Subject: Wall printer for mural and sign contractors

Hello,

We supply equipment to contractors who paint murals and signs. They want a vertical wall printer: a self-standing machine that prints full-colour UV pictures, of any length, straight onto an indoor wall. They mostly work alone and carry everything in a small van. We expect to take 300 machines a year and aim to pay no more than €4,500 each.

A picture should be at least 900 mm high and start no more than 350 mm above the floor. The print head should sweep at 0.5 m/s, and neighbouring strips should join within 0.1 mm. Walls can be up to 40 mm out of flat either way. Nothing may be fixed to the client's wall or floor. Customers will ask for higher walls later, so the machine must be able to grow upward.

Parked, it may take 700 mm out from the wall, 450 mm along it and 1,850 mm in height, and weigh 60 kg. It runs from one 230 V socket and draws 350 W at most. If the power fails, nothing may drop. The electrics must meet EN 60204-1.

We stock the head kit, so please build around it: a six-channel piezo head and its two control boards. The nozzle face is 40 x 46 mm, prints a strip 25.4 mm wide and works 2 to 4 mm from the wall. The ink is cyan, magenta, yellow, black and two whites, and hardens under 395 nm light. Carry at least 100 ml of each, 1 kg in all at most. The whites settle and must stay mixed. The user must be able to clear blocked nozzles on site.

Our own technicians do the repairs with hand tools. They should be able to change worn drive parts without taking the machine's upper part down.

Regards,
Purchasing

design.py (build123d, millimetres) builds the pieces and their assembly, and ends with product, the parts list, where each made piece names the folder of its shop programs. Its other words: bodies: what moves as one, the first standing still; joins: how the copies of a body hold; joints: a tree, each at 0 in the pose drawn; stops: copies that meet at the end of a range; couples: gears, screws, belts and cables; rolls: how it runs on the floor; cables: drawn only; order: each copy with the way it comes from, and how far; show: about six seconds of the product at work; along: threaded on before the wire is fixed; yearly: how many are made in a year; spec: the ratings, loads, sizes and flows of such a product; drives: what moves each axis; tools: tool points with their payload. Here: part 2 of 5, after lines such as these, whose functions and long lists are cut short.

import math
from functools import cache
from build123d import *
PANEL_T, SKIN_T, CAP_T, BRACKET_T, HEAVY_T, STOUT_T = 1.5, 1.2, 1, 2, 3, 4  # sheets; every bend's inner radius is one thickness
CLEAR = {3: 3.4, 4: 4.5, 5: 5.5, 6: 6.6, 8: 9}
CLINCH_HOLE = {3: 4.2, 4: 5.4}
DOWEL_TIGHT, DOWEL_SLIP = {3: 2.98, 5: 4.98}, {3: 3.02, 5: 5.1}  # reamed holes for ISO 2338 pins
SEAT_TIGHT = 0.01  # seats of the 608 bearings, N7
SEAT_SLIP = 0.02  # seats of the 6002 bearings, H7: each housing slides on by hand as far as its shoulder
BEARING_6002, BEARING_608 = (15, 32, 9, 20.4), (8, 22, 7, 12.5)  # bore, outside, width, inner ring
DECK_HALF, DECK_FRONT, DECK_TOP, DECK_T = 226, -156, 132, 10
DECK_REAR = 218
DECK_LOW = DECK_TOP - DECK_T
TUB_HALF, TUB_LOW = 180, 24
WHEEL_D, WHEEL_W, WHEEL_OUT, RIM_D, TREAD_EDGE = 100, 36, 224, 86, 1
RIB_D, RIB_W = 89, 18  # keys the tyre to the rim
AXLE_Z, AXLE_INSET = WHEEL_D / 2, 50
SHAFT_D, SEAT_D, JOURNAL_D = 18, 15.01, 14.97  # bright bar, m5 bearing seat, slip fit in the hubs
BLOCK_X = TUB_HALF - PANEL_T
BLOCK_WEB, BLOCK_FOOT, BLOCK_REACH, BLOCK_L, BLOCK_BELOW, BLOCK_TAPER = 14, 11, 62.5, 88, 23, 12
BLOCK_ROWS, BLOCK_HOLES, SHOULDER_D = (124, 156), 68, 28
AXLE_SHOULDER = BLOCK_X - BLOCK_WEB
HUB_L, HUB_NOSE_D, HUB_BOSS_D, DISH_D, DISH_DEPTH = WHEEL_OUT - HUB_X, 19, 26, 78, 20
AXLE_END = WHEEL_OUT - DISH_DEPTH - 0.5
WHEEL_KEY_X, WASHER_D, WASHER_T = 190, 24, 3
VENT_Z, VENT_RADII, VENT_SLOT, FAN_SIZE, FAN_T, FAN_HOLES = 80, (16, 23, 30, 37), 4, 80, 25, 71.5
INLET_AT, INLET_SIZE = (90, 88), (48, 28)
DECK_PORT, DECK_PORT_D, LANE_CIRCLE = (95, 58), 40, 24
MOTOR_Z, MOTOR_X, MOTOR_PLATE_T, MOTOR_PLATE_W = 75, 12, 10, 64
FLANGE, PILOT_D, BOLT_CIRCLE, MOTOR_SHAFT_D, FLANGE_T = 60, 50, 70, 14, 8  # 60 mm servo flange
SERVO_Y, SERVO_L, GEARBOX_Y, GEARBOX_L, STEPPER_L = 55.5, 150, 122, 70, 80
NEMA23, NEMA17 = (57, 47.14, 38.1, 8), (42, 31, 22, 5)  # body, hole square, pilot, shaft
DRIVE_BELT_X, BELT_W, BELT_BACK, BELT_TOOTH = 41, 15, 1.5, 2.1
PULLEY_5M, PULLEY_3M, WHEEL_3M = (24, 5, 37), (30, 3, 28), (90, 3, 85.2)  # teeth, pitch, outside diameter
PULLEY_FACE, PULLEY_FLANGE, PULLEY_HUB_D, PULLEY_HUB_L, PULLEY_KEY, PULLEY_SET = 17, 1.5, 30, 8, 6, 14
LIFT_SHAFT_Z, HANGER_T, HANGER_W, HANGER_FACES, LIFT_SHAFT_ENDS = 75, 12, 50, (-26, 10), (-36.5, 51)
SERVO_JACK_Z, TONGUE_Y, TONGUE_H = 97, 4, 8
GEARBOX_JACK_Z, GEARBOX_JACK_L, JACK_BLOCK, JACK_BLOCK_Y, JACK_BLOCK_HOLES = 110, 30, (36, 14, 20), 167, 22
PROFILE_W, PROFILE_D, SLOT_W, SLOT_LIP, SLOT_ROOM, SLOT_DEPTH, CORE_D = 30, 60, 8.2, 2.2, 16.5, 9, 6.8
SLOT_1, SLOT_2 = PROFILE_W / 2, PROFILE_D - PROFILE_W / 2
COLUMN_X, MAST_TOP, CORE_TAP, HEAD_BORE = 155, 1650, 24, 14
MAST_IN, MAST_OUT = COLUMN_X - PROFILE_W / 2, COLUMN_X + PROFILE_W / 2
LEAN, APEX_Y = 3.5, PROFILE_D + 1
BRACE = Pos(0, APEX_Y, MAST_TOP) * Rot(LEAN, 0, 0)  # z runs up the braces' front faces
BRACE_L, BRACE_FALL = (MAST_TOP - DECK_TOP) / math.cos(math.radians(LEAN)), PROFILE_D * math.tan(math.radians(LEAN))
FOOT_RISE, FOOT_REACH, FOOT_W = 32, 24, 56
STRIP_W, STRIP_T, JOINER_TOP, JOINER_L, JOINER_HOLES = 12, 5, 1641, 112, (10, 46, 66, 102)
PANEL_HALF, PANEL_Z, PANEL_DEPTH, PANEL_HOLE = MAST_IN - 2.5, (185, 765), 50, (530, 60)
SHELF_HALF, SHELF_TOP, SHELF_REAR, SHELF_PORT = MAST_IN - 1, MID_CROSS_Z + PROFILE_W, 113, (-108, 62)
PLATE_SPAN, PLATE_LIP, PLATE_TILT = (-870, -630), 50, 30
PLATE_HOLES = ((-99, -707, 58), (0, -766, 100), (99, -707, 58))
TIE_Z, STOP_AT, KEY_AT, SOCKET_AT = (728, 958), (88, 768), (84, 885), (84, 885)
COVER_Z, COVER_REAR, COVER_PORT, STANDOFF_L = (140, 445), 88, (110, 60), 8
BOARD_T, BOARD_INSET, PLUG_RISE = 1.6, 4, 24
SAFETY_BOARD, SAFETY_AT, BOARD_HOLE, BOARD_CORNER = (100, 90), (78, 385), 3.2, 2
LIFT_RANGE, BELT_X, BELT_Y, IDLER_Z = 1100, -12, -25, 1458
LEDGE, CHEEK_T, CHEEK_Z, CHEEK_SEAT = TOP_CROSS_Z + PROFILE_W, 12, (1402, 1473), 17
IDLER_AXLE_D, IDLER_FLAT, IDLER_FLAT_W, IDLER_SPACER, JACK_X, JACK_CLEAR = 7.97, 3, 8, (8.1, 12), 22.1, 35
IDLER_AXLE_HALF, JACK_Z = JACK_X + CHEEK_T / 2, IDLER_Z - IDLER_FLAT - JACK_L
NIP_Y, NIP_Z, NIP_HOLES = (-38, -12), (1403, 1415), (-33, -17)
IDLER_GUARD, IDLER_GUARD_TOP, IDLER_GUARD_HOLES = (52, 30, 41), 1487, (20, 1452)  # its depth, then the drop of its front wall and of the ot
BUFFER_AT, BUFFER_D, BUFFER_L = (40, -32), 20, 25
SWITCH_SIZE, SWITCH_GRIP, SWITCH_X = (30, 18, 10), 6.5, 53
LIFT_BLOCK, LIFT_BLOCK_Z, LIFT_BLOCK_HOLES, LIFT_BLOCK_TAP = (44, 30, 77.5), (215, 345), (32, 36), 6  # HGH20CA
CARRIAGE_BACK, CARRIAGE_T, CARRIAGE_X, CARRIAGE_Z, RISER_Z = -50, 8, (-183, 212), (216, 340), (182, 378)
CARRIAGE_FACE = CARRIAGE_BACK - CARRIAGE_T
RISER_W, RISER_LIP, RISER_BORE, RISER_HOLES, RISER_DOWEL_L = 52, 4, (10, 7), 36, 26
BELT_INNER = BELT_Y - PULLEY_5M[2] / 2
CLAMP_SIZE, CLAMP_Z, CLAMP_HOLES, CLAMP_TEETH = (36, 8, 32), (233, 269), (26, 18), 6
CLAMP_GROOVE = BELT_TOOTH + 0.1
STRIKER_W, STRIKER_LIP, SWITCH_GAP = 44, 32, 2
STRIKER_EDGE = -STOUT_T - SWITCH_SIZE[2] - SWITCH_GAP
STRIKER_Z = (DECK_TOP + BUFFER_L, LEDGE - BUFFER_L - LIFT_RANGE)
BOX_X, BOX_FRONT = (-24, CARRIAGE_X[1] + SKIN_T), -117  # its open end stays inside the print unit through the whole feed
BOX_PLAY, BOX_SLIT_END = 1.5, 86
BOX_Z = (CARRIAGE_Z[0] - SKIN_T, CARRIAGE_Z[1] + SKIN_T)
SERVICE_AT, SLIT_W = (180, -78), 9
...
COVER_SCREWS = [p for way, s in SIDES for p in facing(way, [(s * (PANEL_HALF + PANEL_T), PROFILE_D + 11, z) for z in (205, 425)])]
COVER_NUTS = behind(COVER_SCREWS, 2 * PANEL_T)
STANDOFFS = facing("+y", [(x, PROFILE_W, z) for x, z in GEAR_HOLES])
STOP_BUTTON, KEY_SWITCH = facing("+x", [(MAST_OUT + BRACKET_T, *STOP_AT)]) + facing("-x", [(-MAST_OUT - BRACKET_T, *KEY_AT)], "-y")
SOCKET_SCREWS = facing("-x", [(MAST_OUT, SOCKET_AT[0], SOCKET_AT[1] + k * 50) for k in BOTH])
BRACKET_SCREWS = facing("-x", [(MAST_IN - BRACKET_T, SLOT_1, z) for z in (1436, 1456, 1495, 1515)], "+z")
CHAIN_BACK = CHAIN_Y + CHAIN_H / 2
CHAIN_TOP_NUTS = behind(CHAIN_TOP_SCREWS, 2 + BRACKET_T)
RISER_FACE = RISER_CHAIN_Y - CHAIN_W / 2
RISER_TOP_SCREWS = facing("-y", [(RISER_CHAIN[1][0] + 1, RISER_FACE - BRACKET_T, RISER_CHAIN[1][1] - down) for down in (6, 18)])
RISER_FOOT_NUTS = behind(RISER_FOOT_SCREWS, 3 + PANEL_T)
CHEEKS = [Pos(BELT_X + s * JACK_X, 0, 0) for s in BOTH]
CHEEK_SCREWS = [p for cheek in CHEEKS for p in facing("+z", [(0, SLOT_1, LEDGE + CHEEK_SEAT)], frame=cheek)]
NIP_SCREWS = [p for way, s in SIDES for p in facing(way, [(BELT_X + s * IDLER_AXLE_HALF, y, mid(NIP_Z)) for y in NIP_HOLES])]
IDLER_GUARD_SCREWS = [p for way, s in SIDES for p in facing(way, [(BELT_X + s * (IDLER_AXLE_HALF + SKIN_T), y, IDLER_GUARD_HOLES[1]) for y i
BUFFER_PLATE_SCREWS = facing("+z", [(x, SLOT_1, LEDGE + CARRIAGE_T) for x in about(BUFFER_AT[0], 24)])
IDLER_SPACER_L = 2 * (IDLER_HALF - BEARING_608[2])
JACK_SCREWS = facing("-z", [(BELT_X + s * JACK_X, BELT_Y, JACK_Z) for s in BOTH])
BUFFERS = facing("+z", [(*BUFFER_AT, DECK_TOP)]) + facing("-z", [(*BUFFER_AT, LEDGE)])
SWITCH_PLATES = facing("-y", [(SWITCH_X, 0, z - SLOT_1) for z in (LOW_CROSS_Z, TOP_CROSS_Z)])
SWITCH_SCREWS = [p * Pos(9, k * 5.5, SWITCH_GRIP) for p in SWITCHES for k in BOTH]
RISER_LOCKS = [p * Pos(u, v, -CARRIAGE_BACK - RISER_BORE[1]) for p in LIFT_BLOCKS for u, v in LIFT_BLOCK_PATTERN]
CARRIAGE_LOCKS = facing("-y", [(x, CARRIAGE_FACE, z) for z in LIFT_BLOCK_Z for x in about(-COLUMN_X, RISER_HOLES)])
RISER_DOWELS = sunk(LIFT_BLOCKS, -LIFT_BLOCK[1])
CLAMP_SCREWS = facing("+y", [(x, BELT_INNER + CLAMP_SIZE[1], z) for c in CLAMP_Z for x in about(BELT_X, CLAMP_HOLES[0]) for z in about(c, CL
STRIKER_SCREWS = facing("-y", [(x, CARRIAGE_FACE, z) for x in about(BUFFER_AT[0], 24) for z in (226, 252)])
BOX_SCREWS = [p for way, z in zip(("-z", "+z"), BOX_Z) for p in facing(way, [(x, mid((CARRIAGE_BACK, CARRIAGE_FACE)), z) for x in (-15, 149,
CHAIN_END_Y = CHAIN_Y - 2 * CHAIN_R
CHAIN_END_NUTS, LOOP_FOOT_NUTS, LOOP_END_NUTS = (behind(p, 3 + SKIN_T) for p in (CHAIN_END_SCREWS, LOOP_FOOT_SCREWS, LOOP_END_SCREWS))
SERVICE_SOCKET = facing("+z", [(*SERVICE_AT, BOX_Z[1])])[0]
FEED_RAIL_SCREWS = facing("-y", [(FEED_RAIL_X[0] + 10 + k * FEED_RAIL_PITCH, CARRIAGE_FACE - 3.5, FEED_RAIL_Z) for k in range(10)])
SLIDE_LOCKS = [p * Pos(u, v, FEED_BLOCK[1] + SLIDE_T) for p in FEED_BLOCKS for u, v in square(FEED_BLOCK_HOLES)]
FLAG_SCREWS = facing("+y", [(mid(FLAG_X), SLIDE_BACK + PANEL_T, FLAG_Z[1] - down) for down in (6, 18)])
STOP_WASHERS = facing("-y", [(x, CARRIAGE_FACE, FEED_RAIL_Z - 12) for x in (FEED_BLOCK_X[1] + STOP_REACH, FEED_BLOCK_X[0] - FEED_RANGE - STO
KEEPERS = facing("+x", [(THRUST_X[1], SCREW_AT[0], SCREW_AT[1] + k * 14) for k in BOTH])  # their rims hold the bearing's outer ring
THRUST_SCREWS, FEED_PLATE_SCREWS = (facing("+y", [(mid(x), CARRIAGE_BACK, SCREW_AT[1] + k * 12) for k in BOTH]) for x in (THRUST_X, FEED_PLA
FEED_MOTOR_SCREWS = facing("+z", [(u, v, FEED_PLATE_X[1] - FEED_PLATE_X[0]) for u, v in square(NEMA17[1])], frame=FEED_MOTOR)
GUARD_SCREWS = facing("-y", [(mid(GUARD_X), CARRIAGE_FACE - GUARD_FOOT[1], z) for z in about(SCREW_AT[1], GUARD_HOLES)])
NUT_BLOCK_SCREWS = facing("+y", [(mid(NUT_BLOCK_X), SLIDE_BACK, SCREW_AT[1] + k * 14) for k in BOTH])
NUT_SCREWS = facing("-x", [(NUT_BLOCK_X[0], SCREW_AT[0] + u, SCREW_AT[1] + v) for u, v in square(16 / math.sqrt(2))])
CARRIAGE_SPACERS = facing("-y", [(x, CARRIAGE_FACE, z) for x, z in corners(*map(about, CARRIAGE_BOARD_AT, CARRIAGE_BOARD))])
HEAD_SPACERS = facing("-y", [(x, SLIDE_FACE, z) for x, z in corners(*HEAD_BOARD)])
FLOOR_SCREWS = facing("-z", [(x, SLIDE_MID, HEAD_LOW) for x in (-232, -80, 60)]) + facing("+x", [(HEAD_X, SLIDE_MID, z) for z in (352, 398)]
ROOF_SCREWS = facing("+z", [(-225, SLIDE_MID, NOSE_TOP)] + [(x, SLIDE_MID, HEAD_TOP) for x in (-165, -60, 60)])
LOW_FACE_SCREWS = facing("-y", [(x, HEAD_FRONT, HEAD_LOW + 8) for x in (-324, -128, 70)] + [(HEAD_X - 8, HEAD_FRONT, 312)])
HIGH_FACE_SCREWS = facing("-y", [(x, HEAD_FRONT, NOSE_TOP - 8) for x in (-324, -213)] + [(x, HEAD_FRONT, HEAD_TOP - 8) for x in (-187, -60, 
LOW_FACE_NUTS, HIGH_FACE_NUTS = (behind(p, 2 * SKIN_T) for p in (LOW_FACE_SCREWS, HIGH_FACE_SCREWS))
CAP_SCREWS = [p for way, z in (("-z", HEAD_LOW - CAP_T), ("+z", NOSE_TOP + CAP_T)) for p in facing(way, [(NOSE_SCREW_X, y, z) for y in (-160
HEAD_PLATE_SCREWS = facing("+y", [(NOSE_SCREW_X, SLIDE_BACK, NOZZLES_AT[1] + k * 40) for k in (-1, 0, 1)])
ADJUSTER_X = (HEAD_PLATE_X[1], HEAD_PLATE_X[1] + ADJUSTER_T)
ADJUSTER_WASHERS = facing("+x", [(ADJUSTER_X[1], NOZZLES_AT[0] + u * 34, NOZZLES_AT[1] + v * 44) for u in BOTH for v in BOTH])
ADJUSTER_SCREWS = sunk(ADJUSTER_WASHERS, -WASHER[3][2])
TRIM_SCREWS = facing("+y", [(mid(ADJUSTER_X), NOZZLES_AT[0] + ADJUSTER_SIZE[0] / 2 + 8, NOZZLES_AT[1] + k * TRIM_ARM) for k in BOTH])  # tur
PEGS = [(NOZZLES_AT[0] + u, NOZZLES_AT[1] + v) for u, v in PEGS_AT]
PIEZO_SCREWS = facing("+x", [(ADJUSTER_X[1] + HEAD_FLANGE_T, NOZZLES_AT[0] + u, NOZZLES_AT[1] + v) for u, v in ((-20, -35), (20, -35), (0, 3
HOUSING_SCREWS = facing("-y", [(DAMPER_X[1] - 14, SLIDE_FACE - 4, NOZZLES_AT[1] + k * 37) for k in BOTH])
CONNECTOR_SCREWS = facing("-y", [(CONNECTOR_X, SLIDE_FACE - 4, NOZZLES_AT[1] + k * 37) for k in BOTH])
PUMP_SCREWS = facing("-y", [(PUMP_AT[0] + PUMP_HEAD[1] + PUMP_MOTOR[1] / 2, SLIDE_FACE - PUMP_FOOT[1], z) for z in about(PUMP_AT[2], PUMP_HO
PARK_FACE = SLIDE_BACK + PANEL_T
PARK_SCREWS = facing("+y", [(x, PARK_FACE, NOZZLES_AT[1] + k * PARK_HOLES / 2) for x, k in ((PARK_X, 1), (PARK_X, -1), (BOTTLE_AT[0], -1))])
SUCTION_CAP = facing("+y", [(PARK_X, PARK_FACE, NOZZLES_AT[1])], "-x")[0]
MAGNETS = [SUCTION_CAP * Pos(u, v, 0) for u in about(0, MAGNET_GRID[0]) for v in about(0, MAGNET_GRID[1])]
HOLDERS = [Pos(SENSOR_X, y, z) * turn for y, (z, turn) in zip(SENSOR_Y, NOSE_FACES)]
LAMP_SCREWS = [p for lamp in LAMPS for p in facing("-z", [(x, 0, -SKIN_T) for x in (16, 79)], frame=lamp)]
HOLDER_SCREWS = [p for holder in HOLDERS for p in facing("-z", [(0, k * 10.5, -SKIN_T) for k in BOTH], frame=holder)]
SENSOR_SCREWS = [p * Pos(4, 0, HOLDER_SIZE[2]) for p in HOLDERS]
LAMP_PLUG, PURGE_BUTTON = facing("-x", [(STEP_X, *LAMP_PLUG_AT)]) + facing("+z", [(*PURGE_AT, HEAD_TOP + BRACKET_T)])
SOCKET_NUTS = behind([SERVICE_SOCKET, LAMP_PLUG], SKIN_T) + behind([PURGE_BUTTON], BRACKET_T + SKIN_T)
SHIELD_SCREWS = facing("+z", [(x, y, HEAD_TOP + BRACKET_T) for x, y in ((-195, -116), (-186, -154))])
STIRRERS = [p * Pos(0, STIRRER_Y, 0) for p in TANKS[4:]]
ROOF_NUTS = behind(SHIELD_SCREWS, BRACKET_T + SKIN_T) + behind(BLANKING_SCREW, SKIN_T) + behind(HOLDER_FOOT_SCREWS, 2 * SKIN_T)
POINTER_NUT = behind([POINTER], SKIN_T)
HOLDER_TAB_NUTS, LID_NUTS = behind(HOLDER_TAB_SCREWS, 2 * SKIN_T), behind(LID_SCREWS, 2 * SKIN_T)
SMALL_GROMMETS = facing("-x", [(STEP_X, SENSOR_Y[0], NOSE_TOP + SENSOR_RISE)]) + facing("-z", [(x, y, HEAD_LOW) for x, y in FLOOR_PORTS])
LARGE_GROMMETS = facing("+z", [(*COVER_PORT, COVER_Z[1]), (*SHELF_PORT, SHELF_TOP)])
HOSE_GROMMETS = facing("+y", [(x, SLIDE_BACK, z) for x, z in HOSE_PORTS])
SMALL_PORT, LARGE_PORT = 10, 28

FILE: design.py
# ---------------------------------------------------------------- made pieces: base


def make_deck():
    with BuildPart() as deck:
        z = (DECK_LOW, DECK_TOP)
        prism("z", z, oblong(about(0, 2 * DECK_HALF), (DECK_FRONT, DECK_REAR), 3))
        prism("z", z, slots([(BELT_X, y) for y in about(BELT_Y, PULLEY_5M[2])], BELT_W + 11, 10), CUT)  # the belt passes
        rod("z", z, DECK_PORT_D, DECK_PORT, CUT)
        prism("z", z, slots([tuple(p.position)[:2] for p in PLATE_WASHERS], 13, CLEAR[5], 90), CUT)  # belt tension
        drill(BLOCK_SCREWS, 5, DECK_T, BLOCK_FOOT)
        drill(HANGER_SCREWS + JACK_BLOCK_SCREWS, CLEAR[5], DECK_T)
        drill(COLUMN_SCREWS, CLEAR[8], DECK_T)
        drill(FOOT_DECK_SCREWS, 6, DECK_T, HEAVY_T)
        drill(BUFFERS[:1], 6, DECK_T)
        drill(EARTH_WASHERS[-1:], 4, DECK_T)
        tap(EDGE_SCREWS, 4, 10, PANEL_T)
    return deck.part


def make_tub():
    with BuildPart() as tub:
        top, bend = DECK_LOW - 0.5, 2 * PANEL_T
        fold("y", (DECK_FRONT + bend, DECK_REAR - bend), [(-TUB_HALF, top), (-TUB_HALF, TUB_LOW), (TUB_HALF, TUB_LOW), (TUB_HALF, top)], PANEL_T)
        for s in BOTH:
            block((s * TUB_HALF, s * BLOCK_X), (DECK_FRONT + 0.3, DECK_REAR - 0.3), (TUB_LOW + 2 * bend, top))
            for y, inward in ((DECK_FRONT, 10), (DECK_REAR, -10)):
                fold("x", about(s * TAB_X, 28), [(y + inward, TUB_LOW), (y, TUB_LOW), (y, TAB_Z + 10)], PANEL_T)
        prism("x", about(0, 2 * TUB_HALF), slots([(y, AXLE_Z + 50) for y in AXLE_YS], 130, 30, 90), CUT)  # the hubs pass
        drill(TUB_SCREWS + SUPPLY_48_SCREWS + SUPPLY_24_SCREWS + CONTACTOR_SCREWS + REGEN_SCREWS, CLEAR[4], PANEL_T)
        drill(TAB_NUTS, CLINCH_HOLE[4], PANEL_T)
        drill(EARTH_WASHERS[:3], 4, PANEL_T)
    return tub.part


def end_cover(y, screws):
    prism("y", y, oblong(about(0, 2 * TUB_HALF), (TUB_LOW, DECK_TOP), 2))
    drill(screws, CLEAR[4], PANEL_T)


def make_front_cover():
    with BuildPart() as cover:
        y = (DECK_FRONT - PANEL_T, DECK_FRONT)
        end_cover(y, EDGE_SCREWS[:3] + TAB_SCREWS[:2])
        with BuildSketch(Plane.XZ.offset(-DECK_FRONT)):
            for r in VENT_RADII:
                web = math.degrees((VENT_SLOT + 3) / 2 / r)
                for quarter in range(4):
                    SlotArc(Edge.make_circle(r, Plane((0, VENT_Z)), 90 * quarter + web, 90 * quarter + 90 - web), VENT_SLOT)
        extrude(amount=PANEL_T, mode=CUT)
        drill(FAN_STUDS + EARTH_STUDS[4:], 4, PANEL_T, -PANEL_T)
    return cover.part


def make_rear_cover():
    with BuildPart() as cover:
        y = (DECK_REAR, DECK_REAR + PANEL_T)
        end_cover(y, EDGE_SCREWS[3:] + TAB_SCREWS[2:])
        prism("y", y, slots([(-10 * k, VENT_Z - 5) for k in range(12)], 60, 4, 90), CUT)
        prism("y", y, oblong(*map(about, INLET_AT, INLET_SIZE), 1), CUT)
        drill(INLET_NUTS, CLINCH_HOLE[3], PANEL_T)
        drill(EARTH_WASHERS[3:4], 4, PANEL_T)
    return cover.part


def axle_block_section():
    top = DECK_LOW - AXLE_Z
    return outline([(0, -BLOCK_BELOW), (0, top), (-BLOCK_REACH, top), (-BLOCK_REACH, top - BLOCK_FOOT), (-BLOCK_WEB, top - BLOCK_FOOT, 3), (-BLOCK_WEB, -BLOCK_BELOW)], 0.5)


def block_half(z):
    """Half an axle block's length at a height over the axle."""
    return BLOCK_L / 2 - (DECK_LOW - AXLE_Z - z) * math.tan(math.radians(BLOCK_TAPER))


@cache
def make_axle_block():  # sawn from an angle extrusion
    with BuildPart() as part:
        top, low_half = DECK_LOW - AXLE_Z, block_half(-BLOCK_BELOW)
        prism("y", about(0, BLOCK_L), axle_block_section())
        prism("x", (-BLOCK_REACH, 0), outline([(-BLOCK_L / 2, top), (-low_half, -BLOCK_BELOW), (low_half, -BLOCK_BELOW), (BLOCK_L / 2, top)]), Mode.INTERSECT)
        seat("x", -BLOCK_WEB, "+x", (0, 0), BEARING_6002, BLOCK_WEB, SHOULDER_D, SEAT_SLIP)
        drill(local(AXLE_BLOCKS[1], BLOCK_SCREWS[4:8]), CLEAR[5], BLOCK_FOOT)
        tap(local(AXLE_BLOCKS[1], TUB_SCREWS[4:6]), 4, 9.5, PANEL_T)
    return part.part


def journal(shoulder, end):
    """The outline of a shaft's end from its shoulder outward: bearing seat, then the hub's seat."""
    s = math.copysign(1, end - shoulder)
    step = shoulder + s * BEARING_6002[2]
    rest = [(SEAT_D / 2, step), (JOURNAL_D / 2, step + s * 0.5), (JOURNAL_D / 2, end - s)] if abs(end - step) > 2 else [(SEAT_D / 2, end - s)]
    return [(SHAFT_D / 2, shoulder - s * 0.5), (SHAFT_D / 2 - 0.5, shoulder), (SEAT_D / 2, shoulder), *rest, (rest[-1][0] - 1, end), (0, end)]


WHEEL_KEYSEATS = [(s * WHEEL_KEY_X, BEARING_6002[0], 5) for s in BOTH]  # place, diameter, width
DRIVE_KEYSEATS = WHEEL_KEYSEATS + [(DRIVE_BELT_X - PULLEY_KEY, SHAFT_D, 6)]
LIFT_KEYSEATS = [(BELT_X + PULLEY_KEY, SHAFT_D, 6), (DRIVE_BELT_X - PULLEY_KEY, BEARING_6002[0], 5)]


def axle(keyseats):
    turned(journal(-AXLE_SHOULDER, -AXLE_END)[::-1] + journal(AXLE_SHOULDER, AXLE_END))
    for size in keyseats:
        keyseat(*size)
    tap(facing("-z", [(0, 0, -AXLE_END)]) + facing("+z", [(0, 0, AXLE_END)]), 6, 14)


def make_front_axle():
    with BuildPart() as part:
        axle(WHEEL_KEYSEATS)
    return part.part


def make_drive_axle():
    with BuildPart() as part:
        axle(DRIVE_KEYSEATS)
    return part.part


def make_lift_shaft():
    with BuildPart() as shaft:
        turned(journal(HANGER_FACES[0], LIFT_SHAFT_ENDS[0])[::-1] + journal(HANGER_FACES[1], LIFT_SHAFT_ENDS[1]))
        for size in LIFT_KEYSEATS:
            keyseat(*size)
    return shaft.part


HUB_BACK = [(HUB_NOSE_D / 2, 0), (HUB_NOSE_D / 2, 1), (HUB_BOSS_D / 2 - 0.5, 1), (HUB_BOSS_D / 2, 1.5), (HUB_BOSS_D / 2, HUB_L - WHEEL_W), (RIM_D / 2, HUB_L - WHEEL_W)]
HUB_RIB = [(r, HUB_L - WHEEL_W / 2 + z) for r, z in ((RIM_D / 2, -RIB_W / 2 - 2), (RIB_D / 2, -RIB_W / 2), (RIB_D / 2, RIB_W / 2), (RIM_D / 2, RIB_W / 2 + 2))]
HUB_DISH = [(DISH_D / 2 + 1, HUB_L), (DISH_D / 2, HUB_L - 1), (DISH_D / 2, HUB_L - DISH_DEPTH),
            (BEARING_6002[0] / 2 + 0.5, HUB_L - DISH_DEPTH), (BEARING_6002[0] / 2, HUB_L - DISH_DEPTH - 0.5)]


@cache
def make_wheel_hub():
    with BuildPart() as hub:
        turned([(BEARING_6002[0] / 2, 0), *HUB_BACK, *HUB_RIB, (RIM_D / 2, HUB_L), *HUB_DISH])
        keyway((0, HUB_L - DISH_DEPTH), BEARING_6002[0], 5)
    return hub.part


@cache
def make_tyre():  # its tread is turned true on the hub
    with BuildPart() as tyre:
        back, tread = HUB_L - WHEEL_W, WHEEL_D / 2
        turned([(RIM_D / 2, back), (tread - TREAD_EDGE, back), (tread, back + TREAD_EDGE), (tread, HUB_L - TREAD_EDGE), (tread - TREAD_EDGE, HUB_L), (RIM_D / 2, HUB_L), *HUB_RIB[::-1]])
    return tyre.part


@cache
def make_end_washer():
    with BuildPart() as washer:
        rod("z", (0, WASHER_T), WASHER_D)
        rod("z", (0, WASHER_T), CLEAR[6], mode=CUT)
    return washer.part


@cache
def make_shaft_hanger():
    with BuildPart() as hanger:
        top, half = DECK_LOW - LIFT_SHAFT_Z, HANGER_W / 2
        prism("x", (0, HANGER_T), outline([(-half, top), (-half, -half, 15), (half, -half, 15), (half, top)]))
        seat("x", 0, "+x", (0, 0), BEARING_6002, HANGER_T, SHOULDER_D, SEAT_SLIP)
        tap(local(HANGERS[1], HANGER_SCREWS[2:]), 5, 11.5, DECK_T)
        drill(local(HANGERS[1], SERVO_JACK_NUT), 5, HANGER_W)
        drill(local(HANGERS[1], SERVO_JACK_NUT), CLEAR[5], JACK_CLEAR, HANGER_W - JACK_CLEAR)
    return hanger.part


def motor_plate(hole, tongue=()):
    """Takes a 60 mm servo flange."""
    top, half, z = DECK_LOW - MOTOR_Z, MOTOR_PLATE_W / 2, (0, MOTOR_PLATE_T)
    prism("z", z, outline([(-half, top), *tongue, (-half, -half, 4), (half, -half, 4), (half, top)]))
    turned([(0, 0), (PILOT_D / 2 + 0.5, 0), (PILOT_D / 2, 0.5), (PILOT_D / 2, MOTOR_PLATE_T), (0, MOTOR_PLATE_T)], CUT)
    prism("z", z, discs(FLANGE_HOLES, hole), CUT)
    tap(local(SERVO, PLATE_WASHERS[:2]), 5, 10.5, DECK_T)


def make_servo_plate():  # its tongue passes under the motor's leads to the jack screw
    with BuildPart() as plate:
        root, tip, (low, top) = -MOTOR_PLATE_W / 2, TONGUE_Y - SERVO_Y, about(SERVO_JACK_Z - MOTOR_Z, TONGUE_H)
        motor_plate(5, [(root, top, 6.5), (tip, top), (tip, low), (root, low - TONGUE_H, 6.5)])
    return plate.part


def make_gearbox_plate():
    with BuildPart() as plate:
        motor_plate(CLEAR[5])
    return plate.part


def make_jack_block():
    with BuildPart() as part:
        block(about(MOTOR_PLATE_MID, JACK_BLOCK[0]), about(JACK_BLOCK_Y, JACK_BLOCK[1]), (DECK_LOW - JACK_BLOCK[2], DECK_LOW))
        drill(GEARBOX_JACK_NUT, 5, JACK_BLOCK[1])
        tap(JACK_BLOCK_SCREWS, 5, 11.5, DECK_T)
    return part.part


# ---------------------------------------------------------------- made pieces: mast


@cache
def profile_section():
    """Slot 8 profile, 30 x 60, about its middle."""
    wide, side = SLOT_ROOM / 2, SLOT_LIP + 3
    half = [(SLOT_W / 2, 1), (SLOT_W / 2, -SLOT_LIP), (wide, -SLOT_LIP), (wide, -side), (wide - SLOT_DEPTH + side, -SLOT_DEPTH)]
    slot = outline(half + [(-u, v) for u, v in half[::-1]])
    void = [(13, 4.7), (8.8, 4.7), (4.5, 9)]
    void += [(-u, v) for u, v in void[::-1]]
    with BuildSketch() as section:
        RectangleRounded(PROFILE_W, PROFILE_D, 2)
        mouths = [Pos(0, s * PROFILE_D / 2) * Rot(0, 0, 90 - 90 * s) for s in BOTH]
        mouths += [Pos(s * PROFILE_W / 2, k * SLOT_1) * Rot(0, 0, -90 * s) for s in BOTH for k in BOTH]
        with Locations(*mouths):
            add(slot, mode=CUT)
        add(outline(void + [(-u, -v) for u, v in void]), mode=CUT)
        with Locations((0, -SLOT_1), (0, SLOT_1)):
            Circle(CORE_D / 2, mode=CUT)
        with GridLocations(PROFILE_W - 6.8, PROFILE_D - 6.8, 2, 2):
            Circle(1.9, mode=CUT)
    return section.sketch


def joint_holes(places):
    drill(places, HEAD_BORE, SLOT_DEPTH, -SLOT_DEPTH)
    drill(places, CLEAR[8], PROFILE_W - SLOT_DEPTH)


def column_place(s):
    return Pos(s * COLUMN_X, PROFILE_D / 2, DECK_TOP)


def brace_place(s):
    return BRACE * Pos(s * COLUMN_X, PROFILE_D / 2, 0)


@cache
def make_right_column():
    with BuildPart() as column:
        prism("z", (0, MAST_TOP - DECK_TOP), profile_section())
        joint_holes(local(column_place(1), FRONT_CROSS_SCREWS[6:]))
        drill(local(column_place(1), COLUMN_SCREWS[2:]), 8, CORE_TAP, DECK_T)
    return column.part


def make_left_column():
    with BuildPart() as column:
        add(make_right_column())
        mirror(about=Plane.YZ, mode=Mode.REPLACE)
    return column.part


@cache
def make_right_brace():
    with BuildPart() as brace:
        fall, half = BRACE_FALL, PROFILE_D / 2
        prism("z", (-BRACE_L - fall, 0), profile_section())
        prism("x", about(0, PROFILE_W), outline([(-half, 0), (half, -fall), (half, -BRACE_L - fall), (-half, -BRACE_L)]), Mode.INTERSECT)
        joint_holes(local(brace_place(1), BRACE_CROSS_SCREWS[4:]))
    return brace.part


def make_left_brace():
    with BuildPart() as brace:
        add(make_right_brace())
        mirror(about=Plane.YZ, mode=Mode.REPLACE)
    return brace.part


@cache
def make_cross_member():
    with BuildPart() as member:
        prism("x", (-MAST_IN, MAST_IN), profile_section())
        drill(CROSS_CORES, 8, CORE_TAP)
    return member.part


def side_outline(z):
    """A plate between two heights that covers the column's rear slot and the brace's front slot."""
    rear = [APEX_Y + PROFILE_W - 2 + (MAST_TOP - h) * math.tan(math.radians(LEAN)) for h in z]
    return outline([(SLOT_2 - 13, z[0]), (rear[0], z[0]), (rear[1], z[1]), (SLOT_2 - 13, z[1])], 4)


@cache
def make_apex_plate():
    with BuildPart() as plate:
        prism("x", (0, HEAVY_T), side_outline((1545, 1635)))
        drill(local(APEX_PLATES[1], APEX_SCREWS[4:]), CLEAR[6], HEAVY_T)
    return plate.part


def make_left_tie_plate():
    with BuildPart() as plate:
        prism("x", (-MAST_OUT - BRACKET_T, -MAST_OUT), side_outline(TIE_Z))
        drill(TIE_SCREWS[:4], CLEAR[6], BRACKET_T)
        drill([KEY_SWITCH], 22.3, BRACKET_T)  # IEC 60947-5-1 mounting hole
    return plate.part


def make_right_tie_plate():
    with BuildPart() as plate:
        x = (MAST_OUT, MAST_OUT + BRACKET_T)
        prism("x", x, side_outline(TIE_Z))
        drill(TIE_SCREWS[4:], CLEAR[6], BRACKET_T)
        drill([STOP_BUTTON], 22.3, BRACKET_T)  # IEC 60947-5-1 mounting hole
        drill(SOCKET_SCREWS, CLEAR[3], BRACKET_T)
        prism("x", x, oblong(*map(about, SOCKET_AT, (25, 71)), 2), CUT)
    return plate.part


@cache
def make_brace_foot():
    with BuildPart() as foot:
        fold("y", about(0, FOOT_W), [(0, FOOT_RISE + 14), (0, 0), (FOOT_REACH + 12, 0)], HEAVY_T)
        drill(local(BRACE_FEET[1], FOOT_SIDE_SCREWS[2:] + FOOT_DECK_SCREWS[2:]), CLEAR[6], HEAVY_T)
    return foot.part


NUT_STRIP_Z = (RAIL_Z[-1] - 15, RAIL_Z[0] + 15)


def make_rail_nut_strip():
    with BuildPart() as strip:
        block(about(-COLUMN_X, STRIP_W), (SLOT_LIP, SLOT_LIP + STRIP_T), NUT_STRIP_Z)
        drill(RAIL_SCREWS, 5, 20)
    return strip.part


@cache
def make_joining_strip():
    with BuildPart() as strip:
        z = (-SLOT_LIP - STRIP_T, -SLOT_LIP)
        block((0, JOINER_L), about(0, STRIP_W), z)
        prism("z", z, discs([(x, 0) for x in JOINER_HOLES], 5), CUT)
    return strip.part


def make_lower_panel():
    with BuildPart() as panel:
        pan(((-PANEL_HALF, PANEL_HALF), (PROFILE_W, PROFILE_W + PANEL_DEPTH), PANEL_Z), "-y", {"-x": PANEL_DEPTH, "+x": PANEL_DEPTH}, PANEL_T)
        rod("y", (PROFILE_W, PROFILE_W + PANEL_T), PANEL_HOLE[1], (BELT_X, PANEL_HOLE[0]), CUT)
        drill(PANEL_SCREWS, CLEAR[6], PANEL_T)
        drill(STANDOFFS, CLINCH_HOLE[3], PANEL_T, -PANEL_T)
        drill(COVER_NUTS, CLINCH_HOLE[4], PANEL_T)
    return panel.part


def make_drive_cover():  # comes off between the braces and leaves its grommet on the leads
    with BuildPart() as cover:
        half, side = PANEL_HALF + PANEL_T, COVER_REAR - PROFILE_D - 2
        fold("z", (COVER_Z[0], COVER_Z[1] - 4), [(-half, COVER_REAR - side), (-half, COVER_REAR), (half, COVER_REAR), (half, COVER_REAR - side)], PANEL_T)
        fold("x", about(0, 2 * half - 8), [(COVER_REAR, COVER_Z[1] - 10), (COVER_REAR, COVER_Z[1]), (PROFILE_W + 2, COVER_Z[1])], PANEL_T)
        prism("y", (COVER_REAR - PANEL_T, COVER_REAR), slots([(16 * k, z) for k in range(-7, 8) for z in (240, 385)], 60, 4, 90), CUT)
        drill(COVER_SCREWS, CLEAR[4], PANEL_T)
        drill(LARGE_GROMMETS[:1], LARGE_PORT, PANEL_T)
        block(about(COVER_PORT[0], SLIT_W), (PROFILE_W, COVER_PORT[1]), (COVER_Z[1] - PANEL_T, COVER_Z[1]), CUT)
    return cover.part


def make_shelf():
    with BuildPart() as shelf:
        pan(((-SHELF_HALF, SHELF_HALF), (PROFILE_W, SHELF_REAR), (0, SHELF_TOP)), "+z", {"-y": 28, "-x": 16, "+x": 16}, PANEL_T)
        drill(SHELF_SCREWS, CLEAR[6], PANEL_T)
        drill(RISER_FOOT_NUTS, CLINCH_HOLE[4], PANEL_T)
        drill(LARGE_GROMMETS[1:], LARGE_PORT, PANEL_T)
        prism("z", (SHELF_TOP - PANEL_T, SHELF_TOP), oblong(*map(about, (RISER_CHAIN[0][0], RISER_CHAIN_Y), RISER_PORT), 3), CUT)
    return shelf.part

def make_middle_plate():
    with BuildPart() as plate:
        face, depth, tilt = 2, 27, math.radians(PLATE_TILT)
        fold("z", (PLATE_SPAN[0], PLATE_SPAN[1] - 4), [(-MAST_IN, depth), (-MAST_IN, face), (MAST_IN, face), (MAST_IN, depth)], PANEL_T)
        lip = (face + PLATE_LIP * math.sin(tilt), PLATE_SPAN[1] + PLATE_LIP * math.cos(tilt))
        fold("x", about(0, 2 * MAST_IN - 7), [(face, PLATE_SPAN[1] - 10), (face, PLATE_SPAN[1]), lip], PANEL_T)
        for x, z, d in PLATE_HOLES:
            rod("y", (face, face + PANEL_T), d, (x, z), CUT)
        drill(local(BRACE, MIDDLE_SCREWS), CLEAR[6], PANEL_T)
    return plate.part


def make_chain_bracket():
    with BuildPart() as bracket:
        fold("z", (1425, CHAIN_Z[1]), [(MAST_IN, PROFILE_W - 2), (MAST_IN, CHAIN_BACK), (CHAIN_X - CHAIN_W / 2, CHAIN_BACK)], BRACKET_T)
        drill(BRACKET_SCREWS[:2], CLEAR[6], BRACKET_T)
        drill(CHAIN_TOP_NUTS, CLINCH_HOLE[4], BRACKET_T)
    return bracket.part


def make_riser_bracket():
    with BuildPart() as bracket:
        low, top, (x, z) = 1485, 1525, RISER_CHAIN[1]
        fold("z", (low, top), [(MAST_IN, 3), (MAST_IN, RISER_FACE), (100, RISER_FACE)], BRACKET_T)
        prism("y", (RISER_FACE - BRACKET_T, RISER_FACE), oblong((x - 8, 120), (z - 26, z + 2), 3))
        drill(BRACKET_SCREWS[2:], CLEAR[6], BRACKET_T)
        drill(RISER_TOP_SCREWS, CLEAR[4], BRACKET_T)
        prism("y", (RISER_FACE - BRACKET_T, RISER_FACE), slots([(121, 1505)], 9, 3, 90), CUT)  # for a cable tie
    return bracket.part


@cache
def make_switch_plate():
    with BuildPart() as plate:
        prism("z", (0, STOUT_T), oblong((-15, 37), about(0, 24), 3))
        prism("z", (0, STOUT_T), slots([(25, 0)], 12, CLEAR[6], 90), CUT)
        drill(local(SWITCH_PLATES[0], SWITCH_SCREWS[:2]), 3, STOUT_T, SWITCH_GRIP)
    return plate.part


# ---------------------------------------------------------------- made pieces: lift


@cache
def make_idler_cheek():  # hooks over the top cross member
    with BuildPart() as cheek:
        x, (low, top), front = about(0, CHEEK_T), CHEEK_Z, BELT_Y - 15
        prism("x", x, outline([(front, low, 2), (0, low), (0, LEDGE), (PROFILE_W, LEDGE), (PROFILE_W, LEDGE + CHEEK_SEAT), (4, LEDGE + CHEEK_SEAT, 5), (-10, top, 6), (front, top, 6)]))
        rod("x", x, 9, (3, LEDGE - 3), CUT)  # corner relief
        prism("x", x, slots([(BELT_Y, IDLER_Z)], 18, 8.1, 90), CUT)
        drill(local(CHEEKS[0], CHEEK_SCREWS[:1]), CLEAR[6], CHEEK_SEAT)
        drill(local(CHEEKS[0], NIP_SCREWS[:2]), CLEAR[4], CHEEK_T)
        drill(local(CHEEKS[0], IDLER_GUARD_SCREWS[:2]), 3, CHEEK_T, SKIN_T)
        drill(local(CHEEKS[0], JACK_SCREWS[:1]), CLEAR[5], JACK_CLEAR, low - JACK_Z)
        drill(local(CHEEKS[0], JACK_SCREWS[:1]), 5, IDLER_Z - low - JACK_CLEAR, low - JACK_Z + JACK_CLEAR)
    return cheek.part


def make_nip_guard():  # ties the cheeks and keeps fingers from between the belt's runs
    with BuildPart() as guard:
        block(about(BELT_X, 2 * JACK_X - CHEEK_T), NIP_Y, NIP_Z)
        tap(NIP_SCREWS, 4, 9.5, CHEEK_T)
    return guard.part


def make_idler_guard():  # its tongue closes the gap between the cheeks, down to the ledge
    with BuildPart() as guard:
        depth, front, drop = IDLER_GUARD
        x, y = about(BELT_X, 2 * (IDLER_AXLE_HALF + SKIN_T)), about(BELT_Y, depth)
        pan((x, y, (LEDGE, IDLER_GUARD_TOP)), "+z", {"-x": drop, "+x": drop, "-y": front, "+y": drop}, SKIN_T)  # the carriage stops below its front wall
        block(about(BELT_X, 2 * JACK_X - CHEEK_T - 1), (y[1] - SKIN_T, y[1]), (LEDGE + 1, IDLER_GUARD_TOP - drop + 4))
        drill(IDLER_GUARD_SCREWS, CLEAR[3], SKIN_T)
    return guard.part


def make_buffer_plate():
    with BuildPart() as plate:
        prism("z", (LEDGE, LEDGE + CARRIAGE_T), oblong(about(BUFFER_AT[0], 2 * (BUFFER_AT[0] - BELT_X - JACK_X) - CHEEK_T), (BUFFER_AT[1] - 12, PROFILE_W), 3))
        drill(BUFFER_PLATE_SCREWS, CLEAR[6], CARRIAGE_T)
        drill(BUFFERS[1:], 6, CARRIAGE_T)
    return plate.part


def make_idler_axle():
    with BuildPart() as part:
        r, half = IDLER_AXLE_D / 2, IDLER_AXLE_HALF
        turned([(0, -half), (r - 0.5, -half), (r, -half + 0.5), (r, half - 0.5), (r - 0.5, half), (0, half)])
        for s in BOTH:
            block((-r, r), (-r, -IDLER_FLAT), about(s * JACK_X, IDLER_FLAT_W), CUT)  # the jack screws stand on these flats and keep the axle from turning or sliding out
    return part.part


@cache
def make_idler_spacer():
    with BuildPart() as spacer:
        z = (0, IDLER_SPACER_L)
        rod("z", z, IDLER_SPACER[1])
        rod("z", z, IDLER_SPACER[0], mode=CUT)
    return spacer.part


def make_riser():  # its lip lines up the blocks' datum sides
    with BuildPart() as riser:
        x, y = about(-COLUMN_X, RISER_W), (CARRIAGE_BACK, -LIFT_BLOCK[1])
        prism("y", (y[0], y[1] + RISER_LIP), oblong(x, RISER_Z, 3))
        block((-COLUMN_X - LIFT_BLOCK[0] / 2, x[1]), (y[1], 0), RISER_Z, CUT)
        prism("y", y, slots([(-COLUMN_X, mid(RISER_Z))], 76, 26, 90), CUT)
        drill(RISER_LOCKS, *RISER_BORE, -RISER_BORE[1])
        drill(RISER_LOCKS, CLEAR[5], y[1] - y[0])
        drill(behind(RISER_DOWELS, 0), DOWEL_TIGHT[5], y[1] - y[0])
        tap(CARRIAGE_LOCKS, 5, 12, CARRIAGE_T)
    return riser.part


def make_carriage_plate():
    with BuildPart() as plate:
        y, (left, right), (low, top), neck = (CARRIAGE_FACE, CARRIAGE_BACK), CARRIAGE_X, CARRIAGE_Z, -COLUMN_X + 28
        prism("y", y, outline([(left, RISER_Z[0]), (neck, RISER_Z[0]), (neck, low, 8), (right, low, 2), (right, top, 2), (neck, top, 8), (neck, RISER_Z[1]), (left, RISER_Z[1])], 4))
        prism("y", y, oblong((-118, -44), (232, 278), 8), CUT)
        prism("y", y, oblong((162, 198), (230, 268), 8), CUT)
        drill(CARRIAGE_LOCKS, CLEAR[5], CARRIAGE_T)
        prism("y", y, discs([(-COLUMN_X, z) for z in LIFT_BLOCK_Z], DOWEL_SLIP[5]), CUT)
        drill(CLAMP_SCREWS, 4, BELT_INNER + CLAMP_SIZE[1] - CARRIAGE_FACE)
        drill(STRIKER_SCREWS + THRUST_SCREWS + FEED_PLATE_SCREWS, CLEAR[4], CARRIAGE_T)
        drill(STOP_WASHERS, 5, CARRIAGE_T)
        drill(FEED_RAIL_SCREWS + CARRIAGE_SPACERS + GUARD_SCREWS + SWITCH_SCREWS[4:], 3, CARRIAGE_T + SWITCH_SIZE[2])
        tap(BOX_SCREWS, 3, 8, SKIN_T)
    return plate.part


def make_clamp_pad():
    with BuildPart() as pad:
        y = (CARRIAGE_BACK, BELT_INNER - BELT_BACK)
        prism("y", y, oblong(about(BELT_X, CLAMP_SIZE[0] + 2), (CLAMP_Z[0] - 17, CLAMP_Z[1] + 17), 2))
        drill(CLAMP_SCREWS, CLEAR[4], y[1] - y[0], CLAMP_SIZE[1] + BELT_BACK)
    return pad.part


@cache
def make_belt_clamp():  # grooved for HTD 5M teeth; it stands off the pad, so that its screws squeeze the belt
    with BuildPart() as clamp:
        width, thick, length = CLAMP_SIZE
        block(about(0, width), (0, thick), about(0, length))
        prism("y", (0, CLAMP_GROOVE), slots([(0, PULLEY_5M[1] * (k - (CLAMP_TEETH - 1) / 2)) for k in range(CLAMP_TEETH)], BELT_W + 4, 3.2), CUT)
        prism("y", (0, thick), discs([(x, z) for x in about(0, CLAMP_HOLES[0]) for z in about(0, CLAMP_HOLES[1])], CLEAR[4]), CUT)
    return clamp.part


def make_striker():  # its flanges meet the buffers; its lips cover the limit switches all the way there
    with BuildPart() as striker:
        low, top = STRIKER_Z
        line = [(STRIKER_EDGE, low + STRIKER_LIP), (STRIKER_EDGE, low), (CARRIAGE_BACK, low), (CARRIAGE_BACK, top), (STRIKER_EDGE, top), (STRIKER_EDGE, top - STRIKER_LIP)]
        fold("x", about(BUFFER_AT[0], STRIKER_W), line, STOUT_T)
        drill(STRIKER_SCREWS, 4, STOUT_T, CARRIAGE_T)
    return striker.part


def chain_port(x, y):
    """A port at a chain's end, slit to the box's back edge so that the box comes off the leads."""
    slit, back = x[1] - SLIT_W, CARRIAGE_BACK + 1
    return outline([(x[0], y[0]), (x[1], y[0]), (x[1], back, 0), (slit, back, 0), (slit, y[1]), (x[0], y[1])], 3)


def make_feed_box():  # the print unit slides over it, so that no gap opens and closes between them
    with BuildPart() as box:
        depth = CARRIAGE_BACK - BOX_FRONT - 0.5
        pan((BOX_X, (BOX_FRONT, CARRIAGE_BACK), BOX_Z), "-y", {"-z": depth, "+z": depth, "+x": depth}, SKIN_T)
        prism("z", BOX_Z, oblong((BOX_X[0] - 5, BOX_SLIT_END), (SLIDE_FACE - BOX_PLAY, SLIDE_BACK + PANEL_T + BOX_PLAY), 2), CUT)  # slide plate and home flag pass, but no finger
        prism("z", (BOX_Z[0], CARRIAGE_Z[0]), chain_port(about(CHAIN_X, 27), about(CHAIN_END_Y, 14)), CUT)
        prism("z", (CARRIAGE_Z[1], BOX_Z[1]), chain_port((93, 111), about(LOOP_Y, 15)), CUT)
        drill(BOX_SCREWS, CLEAR[3], SKIN_T)
        drill(CHAIN_END_NUTS + LOOP_FOOT_NUTS, CLINCH_HOLE[3], SKIN_T)
        drill([SERVICE_SOCKET], 12.2, SKIN_T)
    return box.part


# ---------------------------------------------------------------- made pieces: feed


def upright(x, foot, reach, width):
    """A plate that stands on a face at y = foot and reaches past the feed screw."""
    low, top = about(SCREW_AT[1], width)
    prism("x", x, outline([(foot, low), (foot, top), (SCREW_AT[0] - reach, top, 3), (SCREW_AT[0] - reach, low, 3)]))


def make_thrust_block():
    with BuildPart() as part:
        upright(THRUST_X, CARRIAGE_FACE, 17, 38)
        seat("x", THRUST_X[1], "-x", SCREW_AT, BEARING_608, THRUST_X[1] - THRUST_X[0], 18, -SEAT_TIGHT)
        drill(KEEPERS, 3, THRUST_X[1] - THRUST_X[0])
        tap(THRUST_SCREWS, 4, 9.5, CARRIAGE_T)
    return part.part


def make_feed_motor_plate():  # takes a NEMA 17 flange
    with BuildPart() as plate:
        upright(FEED_PLATE_X, CARRIAGE_FACE, NEMA17[0] / 2, NEMA17[0])
        rod("x", FEED_PLATE_X, NEMA17[2], SCREW_AT, CUT)
        drill(FEED_MOTOR_SCREWS, CLEAR[3], FEED_PLATE_X[1] - FEED_PLATE_X[0])
        tap(FEED_PLATE_SCREWS, 4, 9.5, CARRIAGE_T)
    return plate.part


def make_coupling_guard():  # shuts the coupling in, and grips the lift chain's leads in front of it
    with BuildPart() as guard:
        (y, z), outer, front = SCREW_AT, GUARD_R + GUARD_WALL, BOX_FRONT + SKIN_T + 1
        prism("x", GUARD_X, slots([(CARRIAGE_FACE, z)], 2 * (CARRIAGE_FACE - y + outer), 2 * outer))
        prism("y", (CARRIAGE_FACE - GUARD_FOOT[1], CARRIAGE_FACE), oblong(GUARD_X, about(z, GUARD_FOOT[0]), 3))
        block(about(GRIP_AT[0] + 0.5, 3 * CHAIN_LANE + 1), (front, y), about(z, GRIP_H))
        prism("x", GUARD_X, slots([(CARRIAGE_FACE, z)], 2 * (CARRIAGE_FACE - y + GUARD_R), 2 * GUARD_R), CUT)
        block(GUARD_X, (CARRIAGE_FACE, 0), CARRIAGE_Z, CUT)
        for k, d in enumerate(CHAIN_LEADS, -1):
            x = GRIP_AT[0] + k * CHAIN_LANE
            rod("z", about(z, GRIP_H), d, (x, GRIP_AT[1]), CUT)
            block(about(x, d - 1), (front, GRIP_AT[1]), about(z, GRIP_H), CUT)
        drill(GUARD_SCREWS, CLEAR[3], GUARD_FOOT[1])
    return guard.part


def make_nut_block():  # takes a flanged Tr8 nut
    with BuildPart() as part:
        upright(NUT_BLOCK_X, SLIDE_FACE, 13, 38)
        rod("x", NUT_BLOCK_X, 10.3, SCREW_AT, CUT)
        drill(NUT_SCREWS, CLEAR[3], NUT_BLOCK_X[1] - NUT_BLOCK_X[0])
        tap(NUT_BLOCK_SCREWS, 4, 11, SLIDE_T)
    return part.part


def make_home_flag():  # steel, which the home switch senses from further off than the slide plate
    with BuildPart() as flag:
        prism("y", (SLIDE_BACK, SLIDE_BACK + PANEL_T), oblong(FLAG_X, FLAG_Z, 2))
        drill(FLAG_SCREWS, CLEAR[3], PANEL_T)
    return flag.part


def board(size):
    prism("z", (0, BOARD_T), oblong(about(0, size[0]), about(0, size[1]), BOARD_CORNER))
    prism("z", (0, BOARD_T), discs(corners(about(0, size[0]), about(0, size[1])), BOARD_HOLE), CUT)


def make_safety_board():
    with BuildPart() as part:
        board(SAFETY_BOARD)
    return part.part


def make_carriage_board():
    with BuildPart() as part:
        board(CARRIAGE_BOARD)
    return part.part


# ---------------------------------------------------------------- made pieces: print unit


def unit_outline(nose, inset, radius):
    """The print unit's side, with its step down to the nose."""
    low, right, step = HEAD_LOW + inset, HEAD_X - inset, STEP_X + inset
    return outline([(nose, low), (right, low), (right, HEAD_TOP - inset), (step, HEAD_TOP - inset), (step, NOSE_TOP - inset, 2), (nose, NOSE_TOP - inset)], radius)


def make_slide_plate():
    with BuildPart() as plate:
        y = (SLIDE_FACE, SLIDE_BACK)
        prism("y", y, unit_outline(NOSE_X + 2, SKIN_T, 2))
        drill(SLIDE_LOCKS, CLEAR[3], SLIDE_T)
        drill(FLAG_SCREWS, 3, SLIDE_T, PANEL_T)
        drill(NUT_BLOCK_SCREWS, CLEAR[4], SLIDE_T)
        countersink(HEAD_PLATE_SCREWS, 3, SLIDE_T)
        drill(HEAD_SPACERS + HOUSING_SCREWS + CONNECTOR_SCREWS + PUMP_SCREWS + PARK_SCREWS, 3, SLIDE_T + 4)
        drill(TRIM_SCREWS, 3, 2 * SLIDE_T, -SLIDE_T)
        drill(HOSE_GROMMETS, HOSE_PORT_D, SLIDE_T)
        tap(FLOOR_SCREWS + ROOF_SCREWS, 3, 8, SKIN_T)
    return plate.part


def window_outline(play):
    """The nozzle plate's outline about its middle, grown all round."""
    return oblong(*(about(0, size + 2 * play) for size in NOZZLE_SIZE), 3 + play)


def nozzle_window(x, play):
    prism("x", x, Pos(NOZZLES_AT) * window_outline(play), CUT)


def make_head_plate():
    with BuildPart() as plate:
        block(HEAD_PLATE_X, (LIP_Y + 1, SLIDE_FACE), (HEAD_LOW + SKIN_T, NOSE_TOP - SKIN_T))
        nozzle_window(HEAD_PLATE_X, 2)
        rod("x", HEAD_PLATE_X, DOWEL_TIGHT[3], (PIVOT_Y, NOZZLES_AT[1]), CUT)
        tap(ADJUSTER_WASHERS, 3, 7, ADJUSTER_T)
        tap(HEAD_PLATE_SCREWS, 3, 7, SLIDE_T)
        tap(CAP_SCREWS, 3, 7, CAP_T + SKIN_T)
    return plate.part


def make_adjusting_plate():
    with BuildPart() as plate:
        pivot = (PIVOT_Y, NOZZLES_AT[1])
        prism("x", ADJUSTER_X, oblong(*map(about, NOZZLES_AT, ADJUSTER_SIZE), 4))
        nozzle_window(ADJUSTER_X, 0.5)
        rod("x", ADJUSTER_X, DOWEL_SLIP[3], pivot, CUT)
        for _, y, z in (p.position for p in ADJUSTER_SCREWS):
            prism("x", ADJUSTER_X, slots([(y, z)], *ADJUSTER_SLOT, math.degrees(math.atan2(z - pivot[1], y - pivot[0])) + 90), CUT)
        prism("x", ADJUSTER_X, discs(PEGS, PEG_D), CUT)
        drill(PIEZO_SCREWS, 3, ADJUSTER_T, HEAD_FLANGE_T)
    return plate.part


def make_damper_housing():
    with BuildPart() as housing:
        x, stack, wall = (DAMPER_X[1] - 30, DAMPER_X[1] + 3), 5 * DAMPER_PITCH + DAMPER_T + 2 * DAMPER_PLAY, 3
        prism("y", (SLIDE_FACE - 4, SLIDE_FACE), oblong(x, about(NOZZLES_AT[1], 86), 3))
        block(x, (NOZZLES_AT[0] - 14, SLIDE_FACE), about(NOZZLES_AT[1], stack + 2 * wall))
        block((x[0], DAMPER_X[1]), (HEAD_FRONT, SLIDE_FACE - 4), about(NOZZLES_AT[1], stack), CUT)
        block(x, (HEAD_FRONT, TUBE_Y + 8), about(NOZZLES_AT[1], stack), CUT)
        drill(HOUSING_SCREWS, CLEAR[3], 4)
    return housing.part


def make_suction_cap():  # its rim finds the nose cap's window and stops short of the nozzle plate
    with BuildPart() as cap:
        width, height, thick = SUCTION_SIZE
        prism("z", (0, thick), oblong(about(0, width), about(0, height), 6))
        prism("z", (-SUCTION_RIM, 0), window_outline(WINDOW_PLAY - 0.3))
        prism("z", (-SUCTION_RIM, CAP_TOP_DEPTH), oblong(*(about(0, size + 0.4) for size in CAP_TOP), 3.2), CUT)
        rod("z", (0, thick), 7, (0, -DRAIN_DROP), CUT)
        drill(behind(local(SUCTION_CAP, MAGNETS), 0), MAGNET[0] + 0.3, MAGNET[1])
    return cap.part


def make_purge_bracket():  # parks the suction cap and carries the waste bottle
    with BuildPart() as bracket:
        y, (x, reach, level), z = (SLIDE_BACK, PARK_FACE), BOTTLE_AT, about(NOZZLES_AT[1], PARK_SIZE[1])
        prism("y", y, oblong(about(PARK_X, PARK_SIZE[0]), z, 3))
        block((PARK_X, x), y, (z[0], level - 8))
        fold("x", about(x, BOTTLE_SIZE[0] + 4), [(SLIDE_BACK, z[0]), (SLIDE_BACK, level), (reach + BOTTLE_SIZE[0] / 2 + 2, level)], PANEL_T)
        prism("y", y, Pos(PARK_X, NOZZLES_AT[1]) * window_outline(WINDOW_PLAY), CUT)
        rod("z", (level - PANEL_T, level), NECK_D + 0.5, (x, reach), CUT)
        drill(PARK_SCREWS, CLEAR[3], PANEL_T)
    return bracket.part


WRAP_Y, WRAP_X, LIP_X = (LIP_Y + 2 * SKIN_T, SLIDE_BACK), NOSE_X + 3, NOSE_X + CAP_DEPTH + 6


def lip(axis, span, level, inward):
    """A lip for the cover along the front edge of the floor or roof."""
    line = [(LIP_Y + 10, level), (LIP_Y, level), (LIP_Y, level + inward * LIP_W)]
    fold(axis, span, line if axis == "x" else [p[::-1] for p in line], SKIN_T)


def make_head_floor():
    with BuildPart() as floor:
        wall = (HEAD_X - SKIN_T, HEAD_X)
        fold("y", WRAP_Y, [(WRAP_X, HEAD_LOW), (HEAD_X, HEAD_LOW), (HEAD_X, HEAD_TOP - SKIN_T - 0.2)], SKIN_T)
        lip("x", (LIP_X, HEAD_X - 5), HEAD_LOW, 1)
        lip("z", (HEAD_LOW + 20, HEAD_TOP - 20), HEAD_X, -1)
        block((HEAD_X - 2 * SKIN_T, HEAD_X), (BOX_FRONT - BOX_PLAY, 0), (0, BOX_Z[1] + BOX_PLAY), CUT)  # the feed box enters
        block((BOX_X[0] - BOX_PLAY, HEAD_X), (BOX_FRONT - BOX_PLAY, BOX_FRONT + SKIN_T + BOX_PLAY), BOX_Z, CUT)
        prism("x", wall, oblong(about(LOOP_Y, 15), (366, 383), 3), CUT)
        drill(FLOOR_SCREWS, CLEAR[3], SKIN_T)
        drill(LAMP_SCREWS[2:] + HOLDER_SCREWS[2:], CLEAR[3], SKIN_T)
        drill(CAP_SCREWS[:2], CLEAR[3], SKIN_T, CAP_T)
        drill(LOW_FACE_NUTS + LOOP_END_NUTS + HOLDER_TAB_NUTS, CLINCH_HOLE[3], SKIN_T)
        drill(SMALL_GROMMETS[1:], SMALL_PORT, SKIN_T)
    return floor.part


def make_head_roof():
    with BuildPart() as roof:
        top = (HEAD_TOP - SKIN_T, HEAD_TOP)
        fold("y", WRAP_Y, [(HEAD_X, HEAD_TOP), (STEP_X, HEAD_TOP), (STEP_X, NOSE_TOP), (WRAP_X, NOSE_TOP)], SKIN_T)
        lip("x", (LIP_X, STEP_X - 3), NOSE_TOP, -1)
        lip("x", (STEP_X + 6, HEAD_X - 5), HEAD_TOP, -1)
        prism("z", top, discs([(x, TANK_Y + OUTLET_Y) for x in TANK_X], TUBE_NUT[0] + 3), CUT)
        drill(STIRRERS, STIRRER_D + 2, SKIN_T)
        drill(ROOF_SCREWS + LAMP_SCREWS[:2] + HOLDER_SCREWS[:2], CLEAR[3], SKIN_T)
        drill(CAP_SCREWS[2:], CLEAR[3], SKIN_T, CAP_T)
        drill(HIGH_FACE_NUTS + ROOF_NUTS, CLINCH_HOLE[3], SKIN_T)
        drill(POINTER_NUT, CLINCH_HOLE[4], SKIN_T)
        drill(SOCKET_NUTS[1:], 12.2, SKIN_T)
        drill(SMALL_GROMMETS[:1], SMALL_PORT, SKIN_T)
    return roof.part


def make_head_cover():
    with BuildPart() as cover:
        prism("y", (HEAD_FRONT, LIP_Y), unit_outline(NOSE_X + CAP_DEPTH + 2, 0, 1))
        drill(LOW_FACE_SCREWS + HIGH_FACE_SCREWS, CLEAR[3], SKIN_T)
    return cover.part


def make_nose_cap():  # ferritic, so that the suction cap's magnets hold on it
    with BuildPart() as cap:
        box = ((NOSE_X, NOSE_X + CAP_DEPTH), (HEAD_FRONT, SLIDE_BACK + CAP_T + 0.3), (HEAD_LOW - CAP_T, NOSE_TOP + CAP_T))
        pan(box, "-x", {**dict.fromkeys(("-y", "-z", "+z"), CAP_DEPTH), "+y": HEAD_PLATE_X[1] - NOSE_X}, CAP_T)  # the rear wall leaves the trim screws free
        nozzle_window((NOSE_X, NOSE_X + CAP_T), WINDOW_PLAY)
        drill(CAP_SCREWS, CLEAR[3], CAP_T)
    return cap.part


def make_drip_shield():
    with BuildPart() as shield:
        rod("z", (HEAD_TOP, HEAD_TOP + BRACKET_T), SHIELD_D, SHIELD_AT)
        drill([PURGE_BUTTON], 12.2, BRACKET_T)
        drill(SHIELD_SCREWS, CLEAR[3], BRACKET_T)
    return shield.part


@cache
def make_sensor_holder():
    with BuildPart() as holder:
        length, width, height = HOLDER_SIZE
        prism("x", about(0, length), outline([(-width / 2, 0), (width / 2, 0), (width / 2, height, 6), (-width / 2, height, 6)]))
        rod("x", about(0, length), 18, (0, SENSOR_RISE), CUT)  # M18 x 1
        tap(local(HOLDERS[0], HOLDER_SCREWS[:2]), 3, 6, SKIN_T)
        drill(local(HOLDERS[0], SENSOR_SCREWS[:1]), 5, height - SENSOR_RISE)
    return holder.part
